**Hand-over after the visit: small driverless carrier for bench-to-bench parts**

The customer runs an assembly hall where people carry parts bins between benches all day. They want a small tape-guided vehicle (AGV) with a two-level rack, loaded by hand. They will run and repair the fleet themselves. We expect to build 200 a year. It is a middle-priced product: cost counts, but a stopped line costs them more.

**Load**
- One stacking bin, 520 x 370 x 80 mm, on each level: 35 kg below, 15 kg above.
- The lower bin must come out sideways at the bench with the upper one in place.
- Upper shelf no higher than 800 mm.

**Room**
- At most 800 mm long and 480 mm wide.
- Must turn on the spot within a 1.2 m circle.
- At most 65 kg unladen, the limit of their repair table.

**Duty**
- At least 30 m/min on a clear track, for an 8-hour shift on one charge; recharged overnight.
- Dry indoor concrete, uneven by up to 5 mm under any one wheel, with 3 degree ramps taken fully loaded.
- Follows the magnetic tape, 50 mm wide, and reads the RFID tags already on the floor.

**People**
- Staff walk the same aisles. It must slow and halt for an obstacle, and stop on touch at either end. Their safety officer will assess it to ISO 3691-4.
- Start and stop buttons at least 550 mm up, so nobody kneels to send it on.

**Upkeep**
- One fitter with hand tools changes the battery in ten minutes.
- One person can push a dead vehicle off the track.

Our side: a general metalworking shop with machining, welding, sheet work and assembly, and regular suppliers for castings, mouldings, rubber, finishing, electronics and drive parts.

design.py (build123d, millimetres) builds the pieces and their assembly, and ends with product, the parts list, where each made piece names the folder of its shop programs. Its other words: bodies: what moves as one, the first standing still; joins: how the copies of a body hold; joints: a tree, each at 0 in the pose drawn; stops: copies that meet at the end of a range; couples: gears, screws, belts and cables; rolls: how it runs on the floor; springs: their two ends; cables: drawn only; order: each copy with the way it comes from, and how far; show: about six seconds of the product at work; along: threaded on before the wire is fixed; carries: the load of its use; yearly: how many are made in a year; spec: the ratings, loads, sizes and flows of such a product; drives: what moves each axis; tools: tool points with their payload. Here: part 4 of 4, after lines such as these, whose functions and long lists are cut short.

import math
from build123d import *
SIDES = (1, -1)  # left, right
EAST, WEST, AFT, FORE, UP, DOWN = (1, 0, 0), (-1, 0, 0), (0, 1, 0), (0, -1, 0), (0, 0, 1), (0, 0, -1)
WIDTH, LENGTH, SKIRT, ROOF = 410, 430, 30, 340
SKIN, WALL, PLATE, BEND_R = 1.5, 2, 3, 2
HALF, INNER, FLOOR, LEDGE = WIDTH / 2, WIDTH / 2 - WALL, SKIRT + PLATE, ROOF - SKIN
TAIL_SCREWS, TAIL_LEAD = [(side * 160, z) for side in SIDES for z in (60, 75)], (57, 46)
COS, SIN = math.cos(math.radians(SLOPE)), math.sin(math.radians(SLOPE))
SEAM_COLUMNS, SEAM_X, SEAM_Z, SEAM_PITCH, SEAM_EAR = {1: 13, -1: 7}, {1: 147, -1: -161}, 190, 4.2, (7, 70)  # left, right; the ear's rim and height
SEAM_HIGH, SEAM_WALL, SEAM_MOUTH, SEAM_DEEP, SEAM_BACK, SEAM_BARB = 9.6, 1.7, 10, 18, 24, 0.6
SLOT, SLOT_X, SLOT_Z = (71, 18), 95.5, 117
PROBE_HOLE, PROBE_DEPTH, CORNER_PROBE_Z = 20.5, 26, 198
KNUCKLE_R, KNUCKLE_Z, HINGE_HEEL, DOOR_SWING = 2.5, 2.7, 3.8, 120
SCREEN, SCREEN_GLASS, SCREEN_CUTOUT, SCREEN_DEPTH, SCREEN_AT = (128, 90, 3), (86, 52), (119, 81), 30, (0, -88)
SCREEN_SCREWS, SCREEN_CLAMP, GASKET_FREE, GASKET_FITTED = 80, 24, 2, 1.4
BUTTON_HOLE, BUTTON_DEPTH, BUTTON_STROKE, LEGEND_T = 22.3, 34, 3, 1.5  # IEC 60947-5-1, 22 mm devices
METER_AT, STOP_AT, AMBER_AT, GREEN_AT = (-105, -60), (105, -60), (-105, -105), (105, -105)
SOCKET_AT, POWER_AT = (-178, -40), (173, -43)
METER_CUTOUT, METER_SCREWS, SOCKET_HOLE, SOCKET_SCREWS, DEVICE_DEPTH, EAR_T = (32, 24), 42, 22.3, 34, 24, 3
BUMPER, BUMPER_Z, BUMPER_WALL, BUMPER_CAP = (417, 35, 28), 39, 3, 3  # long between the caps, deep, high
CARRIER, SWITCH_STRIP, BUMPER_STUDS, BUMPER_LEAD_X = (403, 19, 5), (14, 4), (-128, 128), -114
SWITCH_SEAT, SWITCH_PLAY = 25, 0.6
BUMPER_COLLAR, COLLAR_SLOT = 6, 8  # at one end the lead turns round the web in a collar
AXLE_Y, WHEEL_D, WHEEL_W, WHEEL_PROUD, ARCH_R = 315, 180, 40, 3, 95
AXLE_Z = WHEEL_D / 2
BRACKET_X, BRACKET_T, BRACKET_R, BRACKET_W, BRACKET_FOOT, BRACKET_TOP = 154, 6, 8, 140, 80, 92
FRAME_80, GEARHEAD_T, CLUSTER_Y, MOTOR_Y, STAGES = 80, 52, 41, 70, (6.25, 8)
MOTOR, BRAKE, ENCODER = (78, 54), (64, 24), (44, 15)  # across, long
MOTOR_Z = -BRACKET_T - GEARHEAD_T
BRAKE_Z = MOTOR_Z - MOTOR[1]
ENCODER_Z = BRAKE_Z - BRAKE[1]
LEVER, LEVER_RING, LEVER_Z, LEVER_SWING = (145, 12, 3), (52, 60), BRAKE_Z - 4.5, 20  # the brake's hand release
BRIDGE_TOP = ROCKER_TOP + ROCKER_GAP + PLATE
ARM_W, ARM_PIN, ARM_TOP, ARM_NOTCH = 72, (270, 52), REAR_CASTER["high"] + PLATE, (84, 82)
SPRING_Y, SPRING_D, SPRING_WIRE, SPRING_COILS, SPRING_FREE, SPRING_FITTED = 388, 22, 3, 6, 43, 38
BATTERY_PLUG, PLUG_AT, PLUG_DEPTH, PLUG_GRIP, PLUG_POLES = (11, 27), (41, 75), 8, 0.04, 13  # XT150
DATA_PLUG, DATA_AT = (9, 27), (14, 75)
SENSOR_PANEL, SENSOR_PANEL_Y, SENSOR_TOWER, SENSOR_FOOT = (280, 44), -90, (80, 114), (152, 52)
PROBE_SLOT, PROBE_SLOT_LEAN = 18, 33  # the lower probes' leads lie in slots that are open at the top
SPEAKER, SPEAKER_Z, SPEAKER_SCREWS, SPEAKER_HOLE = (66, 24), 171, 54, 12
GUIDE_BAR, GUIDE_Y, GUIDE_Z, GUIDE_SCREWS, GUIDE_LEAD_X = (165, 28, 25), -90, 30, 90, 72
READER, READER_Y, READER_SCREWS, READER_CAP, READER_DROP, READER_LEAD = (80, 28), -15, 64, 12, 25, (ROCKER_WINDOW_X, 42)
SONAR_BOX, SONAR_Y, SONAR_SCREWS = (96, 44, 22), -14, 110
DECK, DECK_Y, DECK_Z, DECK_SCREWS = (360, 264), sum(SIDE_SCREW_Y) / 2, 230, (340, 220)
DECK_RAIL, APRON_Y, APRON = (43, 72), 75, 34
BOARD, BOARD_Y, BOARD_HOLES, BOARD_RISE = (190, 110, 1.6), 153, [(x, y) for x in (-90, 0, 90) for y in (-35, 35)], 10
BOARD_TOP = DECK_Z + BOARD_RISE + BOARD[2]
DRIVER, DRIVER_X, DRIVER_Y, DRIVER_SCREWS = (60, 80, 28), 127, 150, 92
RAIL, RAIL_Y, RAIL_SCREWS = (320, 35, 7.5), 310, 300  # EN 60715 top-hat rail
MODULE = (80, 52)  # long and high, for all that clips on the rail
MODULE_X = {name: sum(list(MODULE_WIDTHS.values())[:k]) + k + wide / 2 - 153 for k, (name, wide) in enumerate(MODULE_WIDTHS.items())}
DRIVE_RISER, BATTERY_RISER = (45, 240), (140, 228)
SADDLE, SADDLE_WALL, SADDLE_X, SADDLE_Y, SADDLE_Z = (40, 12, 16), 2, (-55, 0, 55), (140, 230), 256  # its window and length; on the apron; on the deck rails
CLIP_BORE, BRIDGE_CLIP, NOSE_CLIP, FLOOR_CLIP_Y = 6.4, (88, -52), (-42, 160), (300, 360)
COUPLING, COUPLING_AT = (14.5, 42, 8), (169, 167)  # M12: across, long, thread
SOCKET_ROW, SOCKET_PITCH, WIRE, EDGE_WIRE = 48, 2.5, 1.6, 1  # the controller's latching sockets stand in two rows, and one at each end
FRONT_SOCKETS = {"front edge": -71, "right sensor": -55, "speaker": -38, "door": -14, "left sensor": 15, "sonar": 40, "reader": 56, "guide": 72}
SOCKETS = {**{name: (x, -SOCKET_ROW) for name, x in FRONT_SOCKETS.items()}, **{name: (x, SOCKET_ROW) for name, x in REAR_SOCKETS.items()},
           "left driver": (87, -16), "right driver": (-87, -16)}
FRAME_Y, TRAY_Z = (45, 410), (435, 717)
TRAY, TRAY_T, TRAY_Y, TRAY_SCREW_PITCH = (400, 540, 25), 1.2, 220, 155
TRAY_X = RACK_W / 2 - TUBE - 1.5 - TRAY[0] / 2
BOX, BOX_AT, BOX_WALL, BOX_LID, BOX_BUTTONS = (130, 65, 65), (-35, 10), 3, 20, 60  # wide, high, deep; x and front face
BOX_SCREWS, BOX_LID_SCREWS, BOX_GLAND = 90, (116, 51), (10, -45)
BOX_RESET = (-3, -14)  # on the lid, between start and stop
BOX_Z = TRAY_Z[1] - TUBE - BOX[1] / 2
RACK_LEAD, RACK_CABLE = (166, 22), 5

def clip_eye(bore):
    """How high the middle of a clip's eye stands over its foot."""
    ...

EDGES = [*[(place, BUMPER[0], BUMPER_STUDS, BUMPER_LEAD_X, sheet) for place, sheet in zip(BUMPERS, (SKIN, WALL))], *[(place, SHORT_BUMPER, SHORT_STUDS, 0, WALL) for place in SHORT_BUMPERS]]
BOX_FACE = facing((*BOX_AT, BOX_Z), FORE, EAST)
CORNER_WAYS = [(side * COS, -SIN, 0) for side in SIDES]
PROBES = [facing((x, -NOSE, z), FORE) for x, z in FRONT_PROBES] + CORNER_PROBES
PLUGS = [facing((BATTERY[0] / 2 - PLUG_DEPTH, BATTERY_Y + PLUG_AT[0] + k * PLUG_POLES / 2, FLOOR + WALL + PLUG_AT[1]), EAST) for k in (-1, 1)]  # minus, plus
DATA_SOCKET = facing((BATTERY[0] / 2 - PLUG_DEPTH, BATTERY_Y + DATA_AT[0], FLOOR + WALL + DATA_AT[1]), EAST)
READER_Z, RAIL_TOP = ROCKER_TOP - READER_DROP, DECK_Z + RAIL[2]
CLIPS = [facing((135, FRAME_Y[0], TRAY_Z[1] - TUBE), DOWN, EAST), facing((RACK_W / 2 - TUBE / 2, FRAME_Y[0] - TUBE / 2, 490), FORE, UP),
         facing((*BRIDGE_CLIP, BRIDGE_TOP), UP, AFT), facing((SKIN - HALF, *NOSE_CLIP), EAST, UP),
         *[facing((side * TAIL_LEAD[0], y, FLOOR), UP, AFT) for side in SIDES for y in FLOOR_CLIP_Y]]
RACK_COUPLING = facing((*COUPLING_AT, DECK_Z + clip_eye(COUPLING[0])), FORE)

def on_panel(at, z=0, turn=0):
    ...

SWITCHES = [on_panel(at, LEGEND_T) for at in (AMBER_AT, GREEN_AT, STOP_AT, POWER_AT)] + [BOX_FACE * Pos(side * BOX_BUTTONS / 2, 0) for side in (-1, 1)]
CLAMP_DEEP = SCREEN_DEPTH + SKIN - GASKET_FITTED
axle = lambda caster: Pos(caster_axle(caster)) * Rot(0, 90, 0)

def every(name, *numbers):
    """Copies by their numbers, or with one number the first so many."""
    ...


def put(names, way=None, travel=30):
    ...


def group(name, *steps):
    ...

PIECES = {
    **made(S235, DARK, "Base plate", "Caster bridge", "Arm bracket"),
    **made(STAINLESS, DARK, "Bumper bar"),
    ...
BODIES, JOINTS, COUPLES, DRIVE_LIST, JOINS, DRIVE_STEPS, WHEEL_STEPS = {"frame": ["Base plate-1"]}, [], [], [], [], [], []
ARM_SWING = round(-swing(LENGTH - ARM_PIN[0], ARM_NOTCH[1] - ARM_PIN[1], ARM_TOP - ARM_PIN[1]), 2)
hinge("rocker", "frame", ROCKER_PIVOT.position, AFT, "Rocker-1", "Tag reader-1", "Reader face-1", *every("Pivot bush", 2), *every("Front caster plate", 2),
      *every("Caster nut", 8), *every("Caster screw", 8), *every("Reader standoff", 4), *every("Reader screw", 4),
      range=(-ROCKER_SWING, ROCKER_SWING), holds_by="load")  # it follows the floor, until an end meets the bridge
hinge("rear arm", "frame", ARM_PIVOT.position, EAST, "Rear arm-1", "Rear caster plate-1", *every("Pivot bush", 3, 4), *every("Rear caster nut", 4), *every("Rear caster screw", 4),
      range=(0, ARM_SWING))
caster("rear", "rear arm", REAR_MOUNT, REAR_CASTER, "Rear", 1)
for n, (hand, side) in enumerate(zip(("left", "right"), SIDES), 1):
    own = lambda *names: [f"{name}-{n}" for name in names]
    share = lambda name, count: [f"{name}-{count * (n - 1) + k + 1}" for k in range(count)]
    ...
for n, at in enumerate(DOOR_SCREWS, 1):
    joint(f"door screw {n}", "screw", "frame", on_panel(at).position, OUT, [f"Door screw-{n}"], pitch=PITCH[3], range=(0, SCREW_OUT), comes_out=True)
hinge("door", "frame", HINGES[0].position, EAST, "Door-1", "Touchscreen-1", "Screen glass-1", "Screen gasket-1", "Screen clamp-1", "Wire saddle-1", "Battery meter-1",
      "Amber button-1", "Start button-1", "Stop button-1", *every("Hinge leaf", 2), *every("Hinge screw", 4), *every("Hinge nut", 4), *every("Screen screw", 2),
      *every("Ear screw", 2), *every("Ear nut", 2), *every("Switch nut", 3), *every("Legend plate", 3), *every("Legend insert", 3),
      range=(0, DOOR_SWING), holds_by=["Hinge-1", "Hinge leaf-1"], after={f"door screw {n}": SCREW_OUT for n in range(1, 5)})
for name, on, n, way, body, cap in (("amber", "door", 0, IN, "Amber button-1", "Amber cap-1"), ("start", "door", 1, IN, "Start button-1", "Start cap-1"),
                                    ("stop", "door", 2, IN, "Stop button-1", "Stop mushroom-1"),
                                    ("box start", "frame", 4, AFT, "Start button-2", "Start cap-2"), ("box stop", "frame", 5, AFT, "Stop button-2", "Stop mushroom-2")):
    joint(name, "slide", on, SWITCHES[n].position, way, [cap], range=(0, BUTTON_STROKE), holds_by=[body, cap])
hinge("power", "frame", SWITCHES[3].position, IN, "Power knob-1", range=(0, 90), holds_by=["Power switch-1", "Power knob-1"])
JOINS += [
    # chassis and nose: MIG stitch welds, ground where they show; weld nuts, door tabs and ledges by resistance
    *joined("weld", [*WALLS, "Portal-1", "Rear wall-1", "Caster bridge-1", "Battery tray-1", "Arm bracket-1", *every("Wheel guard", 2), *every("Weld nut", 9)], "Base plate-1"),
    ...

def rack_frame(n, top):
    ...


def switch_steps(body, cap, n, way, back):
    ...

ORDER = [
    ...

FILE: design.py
    group("deck", put("Deck-1"), put(every("Device nut", 6), DOWN), put(every("Board standoff", 6), DOWN), put(every("Deck grommet", 3), UP),
          put("DIN rail-1", UP), put(every("Rail screw", 2), UP), *[put(name, EAST, RAIL[0]) for name in MODULE_X],
          put(every("Motor driver", 2), UP), put(every("Driver screw", 4), UP), put("Controller-1", UP), put(every("Board screw", 6), UP),
          put(every("Wire saddle", 2, 3, 4), FORE), put("Coupling clip-1", UP), put("Rack socket-1", FORE, 40)),
    put("@deck", UP, 160), put(every("Deck screw", 4), UP),
    put("Rear hatch-1", AFT, 40), put(every("Hatch screw", 6), AFT),
    put(["Front cover-1", "Rear cover-1"], UP),

    rack_frame(1, "Box arm-1"), rack_frame(2, "Upper arm-1"),
    group("rack", put("@rack frame 1"), put(every("Rack rail", 3), AFT), put("@rack frame 2", AFT), put(every("Rivet nut", 12), UP),
          put(every("Tube plug", 2), WEST), put(every("Post plug", 2), UP)),
    put("@rack", UP), put(every("Rack washer", 4), UP), put(every("Rack screw", 4), UP),
    group("box lid", put("Box lid-1"), put("Reset button-1", FORE), put("Reset nut-1", AFT), *switch_steps("Start button-2", "Start cap-2", 5, FORE, AFT), *switch_steps("Stop button-2", "Stop mushroom-2", 6, FORE, AFT)),
    group("button box", put("Button box-1"), put("Gland-1", EAST), put("Gland nut-1", WEST, 10), put("@box lid", FORE, 40), put(every("Lid screw", 4), FORE)),
    put("@button box", DOWN), put(every("Box screw", 2), UP), put("Cable clip-1", DOWN), put("Cable clip-2", FORE),
    {"put": ["Rack plug-1"], "path": [[0, -9, 0], [0, 0, 130], [-250, 0, 0]]}, put("Cover grommet-1", UP),
    {"put": ["Top cover-1"], "path": [[0, 0, 10], [-WIDTH - 20, 0, 0]]}, put(every("Cover screw", 4), UP),
    put("Tray-1", UP), put(every("Tray screw", 1, 2, 3, 7, 8, 9), UP, 50),
    put("Tray-2", UP), put(every("Tray screw", 4, 5, 6, 10, 11, 12), UP), put("Bin-1", UP, 40),
    put(["Battery-1", "Battery strap-1"], EAST, 360), put([*every("Battery plug", 2), "Data plug-1"], EAST, 90),
    group("side hatch", put("Side hatch-1"), put("Battery pusher-1", WEST), put("Battery pad-1", WEST)), put("@side hatch", EAST, 90), put(every("Side hatch screw", 4), EAST),
]

#   BATTERY  25.6 V 40 Ah pack -> plugs -> main fuse 20 A -> plus block; minus block is 0 V.
#   CHARGE   socket (29.2 V 10 A) -> charge relay -> charge fuse 12 A -> plus block. The charger's own voltage on the pilot pin pulls the relay in,
#            so the pins are dead without it, and the relay's NC contact opens the lock loop: the vehicle can't start while it is plugged in.
#   DRIVE    plus block -> two contactors 25 A in series -> both motor drivers, 10 A peak each, 2.5 mm2 -> motor cables (three phases and Hall sensors).
#   LOGIC    plus block -> logic fuse 3 A -> power switch -> converter -> 24 V 2.5 A for the controller, safety relay, screen, meter and sensors.
#            The controller makes 5 V 0.3 A (encoders) and 3.3 V 0.15 A from it.
#   SAFE     safety relay's outputs, 24 V 0.7 A: a coil of each contactor, and both brakes, which the controller's transistors release.
#   Stop:    both stop buttons lie in series in each of two pulsed channels, wired to the safety relay, as is the reset button. The relay also watches
#            the four bumpers' end resistors, and a lock loop through both brake levers' switches and the charge relay. These latch until reset by hand.
#            When it drops, the drivers lose their supply and the brakes close; it rearms only if both contactors' mirror contacts have closed.
#   Pause:   for an obstacle in the slow zone the controller creeps, halts short of the stop zone, and goes on when the way is clear.
#            Each obstacle sensor has a socket of its own, and a stop-zone contact in series in each of two pulsed channels. An open channel drops the relay
#            without latching it: it rearms by itself 2 s after the zone clears. Channels that disagree or are shorted latch it.
#   Mute:    to dock, pass a wall in a bend or back away, the controller raises MUTE. The relay drops its FAST output, without which both drivers
#            are held to creep, and 0.5 s later it ignores the stop zone; buttons and bumpers stay armed. A broken line gives creep, or no mute.
#   Run:     the processor retriggers a 33 ms watchdog only while the guide sensor answers and, once they have their supply, both drivers.
#            Its RUN line enables both drivers and holds the relay in, so a hung processor or a dead bus stops the vehicle by wire.
#   Start:   the drivers are dead while the contactors are open, so they aren't asked while the SAFE input is low: RUN rises, and the relay can arm.
#            They have 2 s from SAFE's rise to answer, with the brakes still closed. A silent driver drops RUN until the fault is cleared on the screen.
#   Signals: drivers, battery, meter, guide sensor and sonar box on RS-485, with a TVS array at the battery's socket; screen and tag reader on RS-232; encoders on timer inputs;
#            start and amber buttons, slow zones, SAFE and the charger on optocouplers; speaker on a transistor. There is no fan.
#   Seam:    left plug, 26 ways: amber 2, meter 4, screen 4, start 2, stop 4, three probes 6, power switch 2, spare 2.
#            Right plug, 14 ways: three probes 6, bumper 2, charge minus 2 and plus 2 (5 A a contact), pilot 1.
#            Every lead in the nose hangs in a loop that lets the nose stand 150 off while it is plugged in.
RED, BLUE, GREY, RUBBER = "red plastic", "blue plastic", "grey plastic", "black rubber"


def lead(d, finish, *corners, starts_on=()):
    """A cable of straight runs between corners, which are rounded at 3.5 diameters; starts_on names the body of each of its first corners."""
    points, bodies = [Vector(p) for p in corners], [*starts_on, *["frame"] * len(corners)]
    ways = [(b - a).normalized() for a, b in zip(points, points[1:])]
    through = [(bodies[0], points[0], ways[0])]
    for body, corner, before, after in zip(bodies[1:], points[1:], ways, ways[1:]):
        back = 3.5 * d * math.tan(math.radians(before.get_angle(after)) / 2)
        through += [(body, corner - before * back, before), (body, corner + after * back, after)] if back > 0.1 else []
    through.append(("frame", points[-1], ways[-1]))
    return {"d": d, "finish": finish, "through": [[body, [round(v, 2) for v in at], [round(v, 4) for v in way]] for body, at, way in through]}


def over(z, *points):
    """From the first point up to height z, across by way of the middle ones, and down to the last."""
    return [points[0], *[(p[0], p[1], z) for p in points], points[-1]]


def socket(name, x=0):
    return (SOCKETS[name][0] + x, BOARD_Y + SOCKETS[name][1], BOARD_TOP)


def terminal(name, x=0, row=-1, n=1):
    """A push-in terminal on a rail device's front (-1) or rear (1) shoulder."""
    return (MODULE_X[f"{name}-{n}"] + x, RAIL_Y + row * (MODULE[0] / 2 - 10), RAIL_TOP + MODULE[1])


def driver_terminal(side, x, y):
    return (side * (DRIVER_X + x), DRIVER_Y + y, DECK_Z + DRIVER[2])


def by_apron(x, low, z, end):
    """From height low up through a saddle on the deck's apron, across at height z, and down onto a socket or terminal."""
    return over(z, (x, APRON_Y - SADDLE_EYE, low), end)


def to_controller(name, d, *corners, low=160, **more):
    end = socket(name)
    return lead(d, GREY, *corners, *by_apron(end[0], low, 272, end), **more)


def twin(cable, apart=EAST):
    """Two single wires along one way, at the sockets' pitch."""
    return [{**cable, "finish": finish, "through": [[body, [round(v, 2) for v in Vector(at) + Vector(apart) * side * SOCKET_PITCH / 2], way] for body, at, way in cable["through"]]}
            for side, finish in zip(SIDES, (BLUE, RED))]


def behind(at, deep):
    return tuple(on_panel(at, -deep).position)


def seam_pin(side, column, y=SEAM_DEEP):
    """A column of a seam connector, counted from the inside; by default at the socket's back."""
    return (SEAM_X[side] + side * (column - (SEAM_COLUMNS[side] - 1) / 2) * SEAM_PITCH, y, SEAM_Z)


def door_lead(n, at, deep, x, column):
    """From a device on the door through the door's saddle, and in a loop that hangs beside the speaker and lets the door swing open, to the left plug."""
    eye, end = CLAMP_DEEP + SADDLE_EYE, seam_pin(1, column, -SEAM_BACK)
    _, y, z = leave = behind((x, -118 - 6 * n), eye)
    return lead(4, GREY, behind(at, deep), behind(at, 52), behind((x, -52), eye), leave, (DOOR_LOOP[0], y, z), (DOOR_LOOP[0], y, DOOR_LOOP[1]),
                (end[0], y, DOOR_LOOP[1]), (end[0], y, SEAM_Z), end, starts_on=["door"] * 4)


def nose_lead(d, finish, side, column, corners, y, z):
    """From a device on the nose along its corners to (y, z) in front of its plug, and from there in a hanging loop to the plug."""
    x, *_ = end = seam_pin(side, column, -SEAM_BACK)
    return lead(d, finish, *corners, (x, y, z), (x, y, NOSE_LOOP[1]), (x, NOSE_LOOP[0], NOSE_LOOP[1]), (x, NOSE_LOOP[0], SEAM_Z), end)


def slope_lead(d, finish, at, deep, column, y):
    """From a device high on the slope: it turns down and forward well ahead of the portal."""
    bend = behind(at, deep + 5)
    return nose_lead(d, finish, int(math.copysign(1, at[0])), column, [behind(at, deep), bend, (*bend[:2], bend[2] - 14)], y, 230)


def probe_leads(side, n, column):
    """A side's lower, upper and corner probe; the lower one's lead rises through its slot in the sensor panel."""
    (lower, upper, corner), rise = ((PROBES[n + k] * Pos(0, 0, -PROBE_DEPTH)).position for k in (0, 2, 4)), 40
    slot = Vector(0, 0, rise).rotate(Axis.Y, side * PROBE_SLOT_LEAN) + lower + (0, 11, 0)
    return [nose_lead(2, RUBBER, side, column, [lower, lower + (0, 11, 0), slot], slot.Y, slot.Z),
            nose_lead(2, RUBBER, side, column + 1, [upper, upper + (0, 15, 0)], upper.Y + 15, 156),
            nose_lead(2, RUBBER, side, column + 2, [corner, corner - Vector(CORNER_WAYS[n]) * 10], -74, 160)]


def side_lead(d, finish, side, column, y, z, high, end):
    """From a seam socket out to the wall at y, along it through both saddles at height z, and at height high across to a terminal."""
    x = side * (INNER - WALL - SADDLE_EYE)
    return lead(d, finish, seam_pin(side, column), seam_pin(side, column, y), (x, y, SEAM_Z + 25), (x, y, z), (x, 250, z), (side * 180, 262, high), (*end[:2], high), end)


def sonar_lead(side, column):
    """Three probes' pairs, from a seam socket to the sonar box."""
    x, y, _ = turn = seam_pin(side, column, SEAM_DEEP + 14)
    end = (side * 24, SONAR_Y, BRIDGE_TOP + SONAR_BOX[2])
    return lead(4, RUBBER, seam_pin(side, column), turn, (x, y, 140), (*end[:2], 140), end)


def drive_leads(side, hand):
    def riser(size, top, x, y):
        start = (side * (BRACKET_X + top - size[1] / 2), AXLE_Y - size[0] / 2, AXLE_Z + MOTOR_Y)
        x, y = side * (DRIVE_RISER[0] + x), DRIVE_RISER[1] + y
        return [start, (start[0], y, start[2])], (x, y, 206)

    (motor, motor_up), (brake, brake_up), (encoder, encoder_up) = riser(MOTOR, MOTOR_Z, 6, 0), riser(BRAKE, BRAKE_Z, -2, 6), riser(ENCODER, ENCODER_Z, -6, -2)
    phases = driver_terminal(side, -20, 30)
    return [
        lead(6, RUBBER, *motor, *over(296, motor_up, (phases[0], motor_up[1]), phases)),
        lead(4, RUBBER, *brake, *over(272, brake_up, socket(f"{hand} drive", 5))),
        lead(4, GREY, *encoder, *over(266, encoder_up, socket(f"{hand} drive", -5))),
        lead(3, GREY, *over(278, driver_terminal(side, -20, -35), socket(f"{hand} driver"))),
        lead(3.5, RED, *over(324, terminal("Contactor", 6 * side), driver_terminal(side, 4, 30))),
        lead(3.5, BLUE, *over(331, terminal("Minus block", 4 * side - 5), driver_terminal(side, 16, 30)))]


def battery_lead(d, finish, plug, long, y, z, end):
    start = (plug * Pos(0, 0, long)).position
    return lead(d, finish, start, start + (18, 0, 0), (start.X + 18, BATTERY_RISER[1] + y - 22, start.Z + 30), *over(z, (BATTERY_RISER[0], BATTERY_RISER[1] + y, 200), end))


def edge_lead(n, deep):
    """From the end of a bumper's switch strip round the web, back through the hollow, and out through carrier and grommet."""
    place, length, _, x, _ = EDGES[n]
    end, strip, hollow = BUMPER_COLLAR - length / 2, SWITCH_SEAT + SWITCH_STRIP[1] / 2, 13
    return [tuple((place * Pos(x, 0, z)).position) for x, z in ((end, strip), (end - 4, strip), (end - 4, hollow), (x, hollow), (x, -deep))]


def floor_lead(name, side, lane, z, *corners):
    """A rear bumper's pair, in one of two lanes through the clips on the floor, and up through the deck."""
    x, high, (up_x, up_y) = side * TAIL_LEAD[0] + lane, FLOOR + clip_eye(CLIP_BORE) - lane, (side * DRIVE_RISER[0] + 3 * lane, DRIVE_RISER[1] - 8 - 1.5 * lane)
    end = Vector(socket(name)) + UP
    return twin(lead(EDGE_WIRE, GREY, *corners, (x, LENGTH - 45, high), (x, up_y, high), *over(z, (up_x, up_y, 190), tuple(end))), ASLANT)


SADDLE_EYE, ASLANT = SADDLE_WALL + SADDLE[1] / 2, (COS, 0, SIN)
DOOR_LOOP, NOSE_LOOP = (62, 145), (-42, 102)  # x and bottom; y and bottom
COUPLING_ENDS = [tuple((RACK_COUPLING * Pos(0, 0, side * COUPLING[1])).position) for side in SIDES]
GLAND_IN = (BOX_AT[0] + BOX[0] / 2 - 20, BOX_AT[1] - BOX_GLAND[1], BOX_Z + BOX_GLAND[0])
CLIP_EYES = [tuple((place * Pos(0, 0, 5)).position) for place in CLIPS]
SWITCH_DEEP = BUTTON_DEPTH - LEGEND_T
box_terminal = lambda n: tuple((SWITCHES[n] * Pos(0, 0, -BUTTON_DEPTH)).position)
RESET_END = tuple((BOX_FACE * Pos(*BOX_RESET, -DEVICE_DEPTH)).position)

CABLES = [
    battery_lead(4, RED, PLUGS[1], BATTERY_PLUG[1], 7, 310, terminal("Main fuse")),
    battery_lead(4, BLUE, PLUGS[0], BATTERY_PLUG[1], 0, 317, terminal("Minus block", 9)),
    battery_lead(3, GREY, DATA_SOCKET, DATA_PLUG[1], -7, 284, socket("battery")),
    lead(4, RED, *over(312, terminal("Main fuse", row=1), terminal("Plus block", -9, 1))),
    lead(4, RED, *over(312, terminal("Plus block", -9), terminal("Contactor", 6, n=2))),
    lead(4, RED, *over(312, terminal("Contactor", 6, 1, 2), terminal("Contactor", 6, 1))),
    *drive_leads(1, "left"), *drive_leads(-1, "right"),

    # logic supply
    lead(2, RED, *over(320, terminal("Plus block", 3, 1), terminal("Logic fuse", row=1))),
    *[slope_lead(2, RED, (POWER_AT[0] + 3 * side, POWER_AT[1]), SWITCH_DEEP, 12 + side / 4, -57) for side in SIDES],
    side_lead(2, RED, 1, 12.25, 28, SADDLE_Z + 15, 322, terminal("Logic fuse")),
    side_lead(2, RED, 1, 11.75, 33, SADDLE_Z + 9, 326, terminal("Converter", 18)),
    lead(2, BLUE, *over(326, terminal("Minus block", 9, 1), terminal("Converter", 18, 1))),
    *twin(lead(2, RED, *over(302, terminal("Converter", -6), socket("supply")))),

    # charging: plus, pilot and minus
    *[slope_lead(d, finish, (SOCKET_AT[0] + x, SOCKET_AT[1]), DEVICE_DEPTH, column, -64) for d, finish, x, column in ((3, RED, -5, 6), (2, GREY, 0, 5), (3, BLUE, 5, 4))],
    side_lead(3, RED, -1, 6, 30, SADDLE_Z + 14, 310, terminal("Charge relay", -4)),
    side_lead(2, GREY, -1, 5, 38, SADDLE_Z + 7, 316, terminal("Charge relay", 4)),
    side_lead(3, BLUE, -1, 4, 46, SADDLE_Z, 320, terminal("Minus block", 4)),
    lead(3, RED, *over(306, terminal("Charge relay", -5, 1), terminal("Charge fuse", row=1))),
    lead(3, RED, *over(305, terminal("Charge fuse"), terminal("Plus block", 6))),
    lead(2, BLUE, *over(332, terminal("Charge relay", 0, 1), terminal("Minus block", 0, 1))),

    # the safety relay: a coil and a mirror contact for each contactor, the charge relay's NC contact and pilot, the controller and the door's stop button
    *[lead(3, GREY, *over(314 + 4 * n, terminal("Safety relay", 6 * n - 18, 1), terminal("Contactor", -10, 1, n))) for n in (1, 2)],
    lead(3, GREY, *over(328, terminal("Safety relay", 0, 1), terminal("Charge relay", 5, 1))),
    lead(5, GREY, *over(312, terminal("Safety relay", -18), socket("safety"))),
    lead(5, GREY, *over(319, terminal("Safety relay", -10), socket("guards"))),
    side_lead(4, GREY, 1, 6.5, 52, SADDLE_Z - 10, 305, terminal("Safety relay", 18)),

    # the door: stop, start, screen, meter and amber
    *[door_lead(n, *run) for n, run in enumerate(((STOP_AT, SWITCH_DEEP, 15, 6.5), (GREEN_AT, SWITCH_DEEP, 8, 5), ((-48, -58), SCREEN_DEPTH - GASKET_FITTED, 0, 3.5),
                                                  (METER_AT, DEVICE_DEPTH, -6, 1.5), (AMBER_AT, SWITCH_DEEP, -12, 0)))],
    to_controller("door", 5, seam_pin(1, 2.5), seam_pin(1, 2.5, 42), (20, 42, 172), low=172),

    # bumpers and sensors
    *twin(nose_lead(EDGE_WIRE, GREY, -1, 3, [*edge_lead(0, 22), (-168, -98, 76), (-168, -98, 110), (*CLIP_EYES[3][:2], 140), (*CLIP_EYES[3][:2], 176), (-185, -55, 176)], -55, 176), ASLANT),
    *twin(lead(EDGE_WIRE, GREY, seam_pin(-1, 3), seam_pin(-1, 3, 52), *by_apron(socket("front edge")[0], 160, 272, tuple(Vector(socket("front edge")) + UP))), (COS, -SIN, 0)),
    *floor_lead("rear edge", 1, -1, 260, *edge_lead(1, 25), (TAIL_LEAD[0], LENGTH + 30, TAIL_LEAD[1]), (TAIL_LEAD[0], LENGTH - 20, TAIL_LEAD[1])),
    *[wire for n, (hand, side) in enumerate(zip(("left", "right"), SIDES), 2)
      for wire in floor_lead(f"{hand} corner", side, side, 255, *edge_lead(n, 15), (side * (TAIL_LEAD[0] + 20), LENGTH + WALL - 15, BUMPER_Z))],
    *[to_controller(f"{hand} sensor", 5, (side * SLOT_X, SENSOR_PANEL_Y, SLOT_Z), (side * SLOT_X, -10, SLOT_Z), low=135) for hand, side in zip(("left", "right"), SIDES)],
    *twin(to_controller("speaker", WIRE, (0, SENSOR_PANEL_Y, SPEAKER_Z), (0, -20, SPEAKER_Z), low=SPEAKER_Z)),
    to_controller("sonar", 4, (FRONT_SOCKETS["sonar"], SONAR_Y + 12, BRIDGE_TOP + SONAR_BOX[2]), (FRONT_SOCKETS["sonar"], SONAR_Y + 12, 152), low=152),
    to_controller("reader", 4, (0, READER_Y + READER[0] / 2 + 8, READER_Z - READER[1] / 2), (0, 52, READER_Z - READER[1] / 2), (*READER_LEAD, READER_Z - READER[1] / 2),
                  (*READER_LEAD, 112), starts_on=["rocker"] * 2, low=140),
    to_controller("guide", 4, (GUIDE_LEAD_X, GUIDE_Y, GUIDE_Z + GUIDE_BAR[2]), (GUIDE_LEAD_X, GUIDE_Y, 62), (BRIDGE_CLIP[0], -81, 76), (BRIDGE_CLIP[0], -81, CLIP_EYES[2][2]),
                  (BRIDGE_CLIP[0], 30, CLIP_EYES[2][2])),
    *probe_leads(1, 0, 8), sonar_lead(1, 9), *probe_leads(-1, 1, 0), sonar_lead(-1, 1),

    # the button box: both stop channels, reset and start, under the arm and down the front post to the coupling on the deck; stop and reset go on to the relay
    lead(RACK_CABLE, RUBBER, box_terminal(5), GLAND_IN, (66, *GLAND_IN[1:]), (105, *CLIP_EYES[0][1:]), (148, *CLIP_EYES[0][1:]),
         (174, 26, 660), (194, 24, 590), (CLIP_EYES[1][0], CLIP_EYES[1][1], 520), (CLIP_EYES[1][0], CLIP_EYES[1][1], 426), (*RACK_LEAD, 392),
         (*RACK_LEAD, COUPLING_ENDS[0][2]), (COUPLING_AT[0], 90, COUPLING_ENDS[0][2]), COUPLING_ENDS[0]),
    *[lead(d, GREY, COUPLING_ENDS[1], *over(z, (COUPLING_AT[0], y, COUPLING_ENDS[1][2]), end))
      for d, y, z, end in ((4, 240, 312, terminal("Safety relay", 0)), (3, 226, 290, socket("box")))],
    *twin(lead(WIRE, RED, box_terminal(4), (box_terminal(4)[0], 58, BOX_Z), (box_terminal(5)[0] - 6, 58, BOX_Z), (box_terminal(5)[0] - 6, *box_terminal(5)[1:])), UP),
    *twin(lead(WIRE, RED, RESET_END, (RESET_END[0], 52, RESET_END[2]), (box_terminal(5)[0], 52, BOX_Z - 6), (*box_terminal(5)[:2], BOX_Z - 6)), UP),
]

TRAY_LOADS = {"Tray-1": 35, "Tray-2": 15}  # kg

product = {
    "name": "Tape-guided carrier AGV with a two-level rack",
    "yearly": 200,
    "pieces": PIECES,
    "bodies": BODIES,
    "joins": JOINS,
    "joints": JOINTS,
    "couples": COUPLES,
    "drives": DRIVE_LIST,
    "stops": [{"joint": "rear arm", "at": 0, "between": ["Rear arm-1", "Base plate-1"]}, {"joint": "rear arm", "at": ARM_SWING, "between": ["Rear arm-1", "Rear wall-1"]},
              {"joint": "door", "at": 0, "between": ["Door-1", "Door ledge-1"]}, {"joint": "door", "at": DOOR_SWING, "between": ["Hinge leaf-1", "Nose slope-1"]},
              *[{"joint": f"{hand} brake lever", "at": at, "between": [f"Brake lever-{n}", f"Brake-{n}"]} for n, hand in enumerate(("left", "right"), 1) for at in (0, LEVER_SWING)]],
    "springs": [{"copy": "Spring-1", "from": ["rear arm", [0, SPRING_Y, ARM_TOP]], "to": ["frame", [0, SPRING_Y, ARM_TOP + SPRING_FITTED]]}],
    "rolls": {"along": FORE, "wheels": [["left wheel", "Tyre-1"], ["right wheel", "Tyre-2"], ["left caster", "Front caster wheel-1"],
                                        ["right caster", "Front caster wheel-2"], ["rear caster", "Rear caster wheel-1"]]},
    "tools": [{"on": tray, "at": [TRAY_X, TRAY_Y, z + TRAY_T], "payload_kg": kg} for (tray, kg), z in zip(TRAY_LOADS.items(), TRAY_Z)],
    "carries": [{"on": [tray], "newtons": 10 * kg} for tray, kg in TRAY_LOADS.items()],
    "cables": CABLES,
    "order": ORDER,
    "show": [{"move": {"box start": BUTTON_STROKE}, "seconds": 0.2}, {"move": {"box start": 0}, "seconds": 0.2}, {"move": {"roll": 900}, "seconds": 2.5},
             {"move": {"roll": 900}, "seconds": 0.4}, {"move": {"roll": 750, "left swivel": 180, "right swivel": -180, "rear swivel": 180}, "seconds": 1.5},
             {"move": {"roll": 600}, "seconds": 1.5}],
    "spec": {"grams": 60000, "volts": 24, "watts": 90, "run_hours": 8},
}
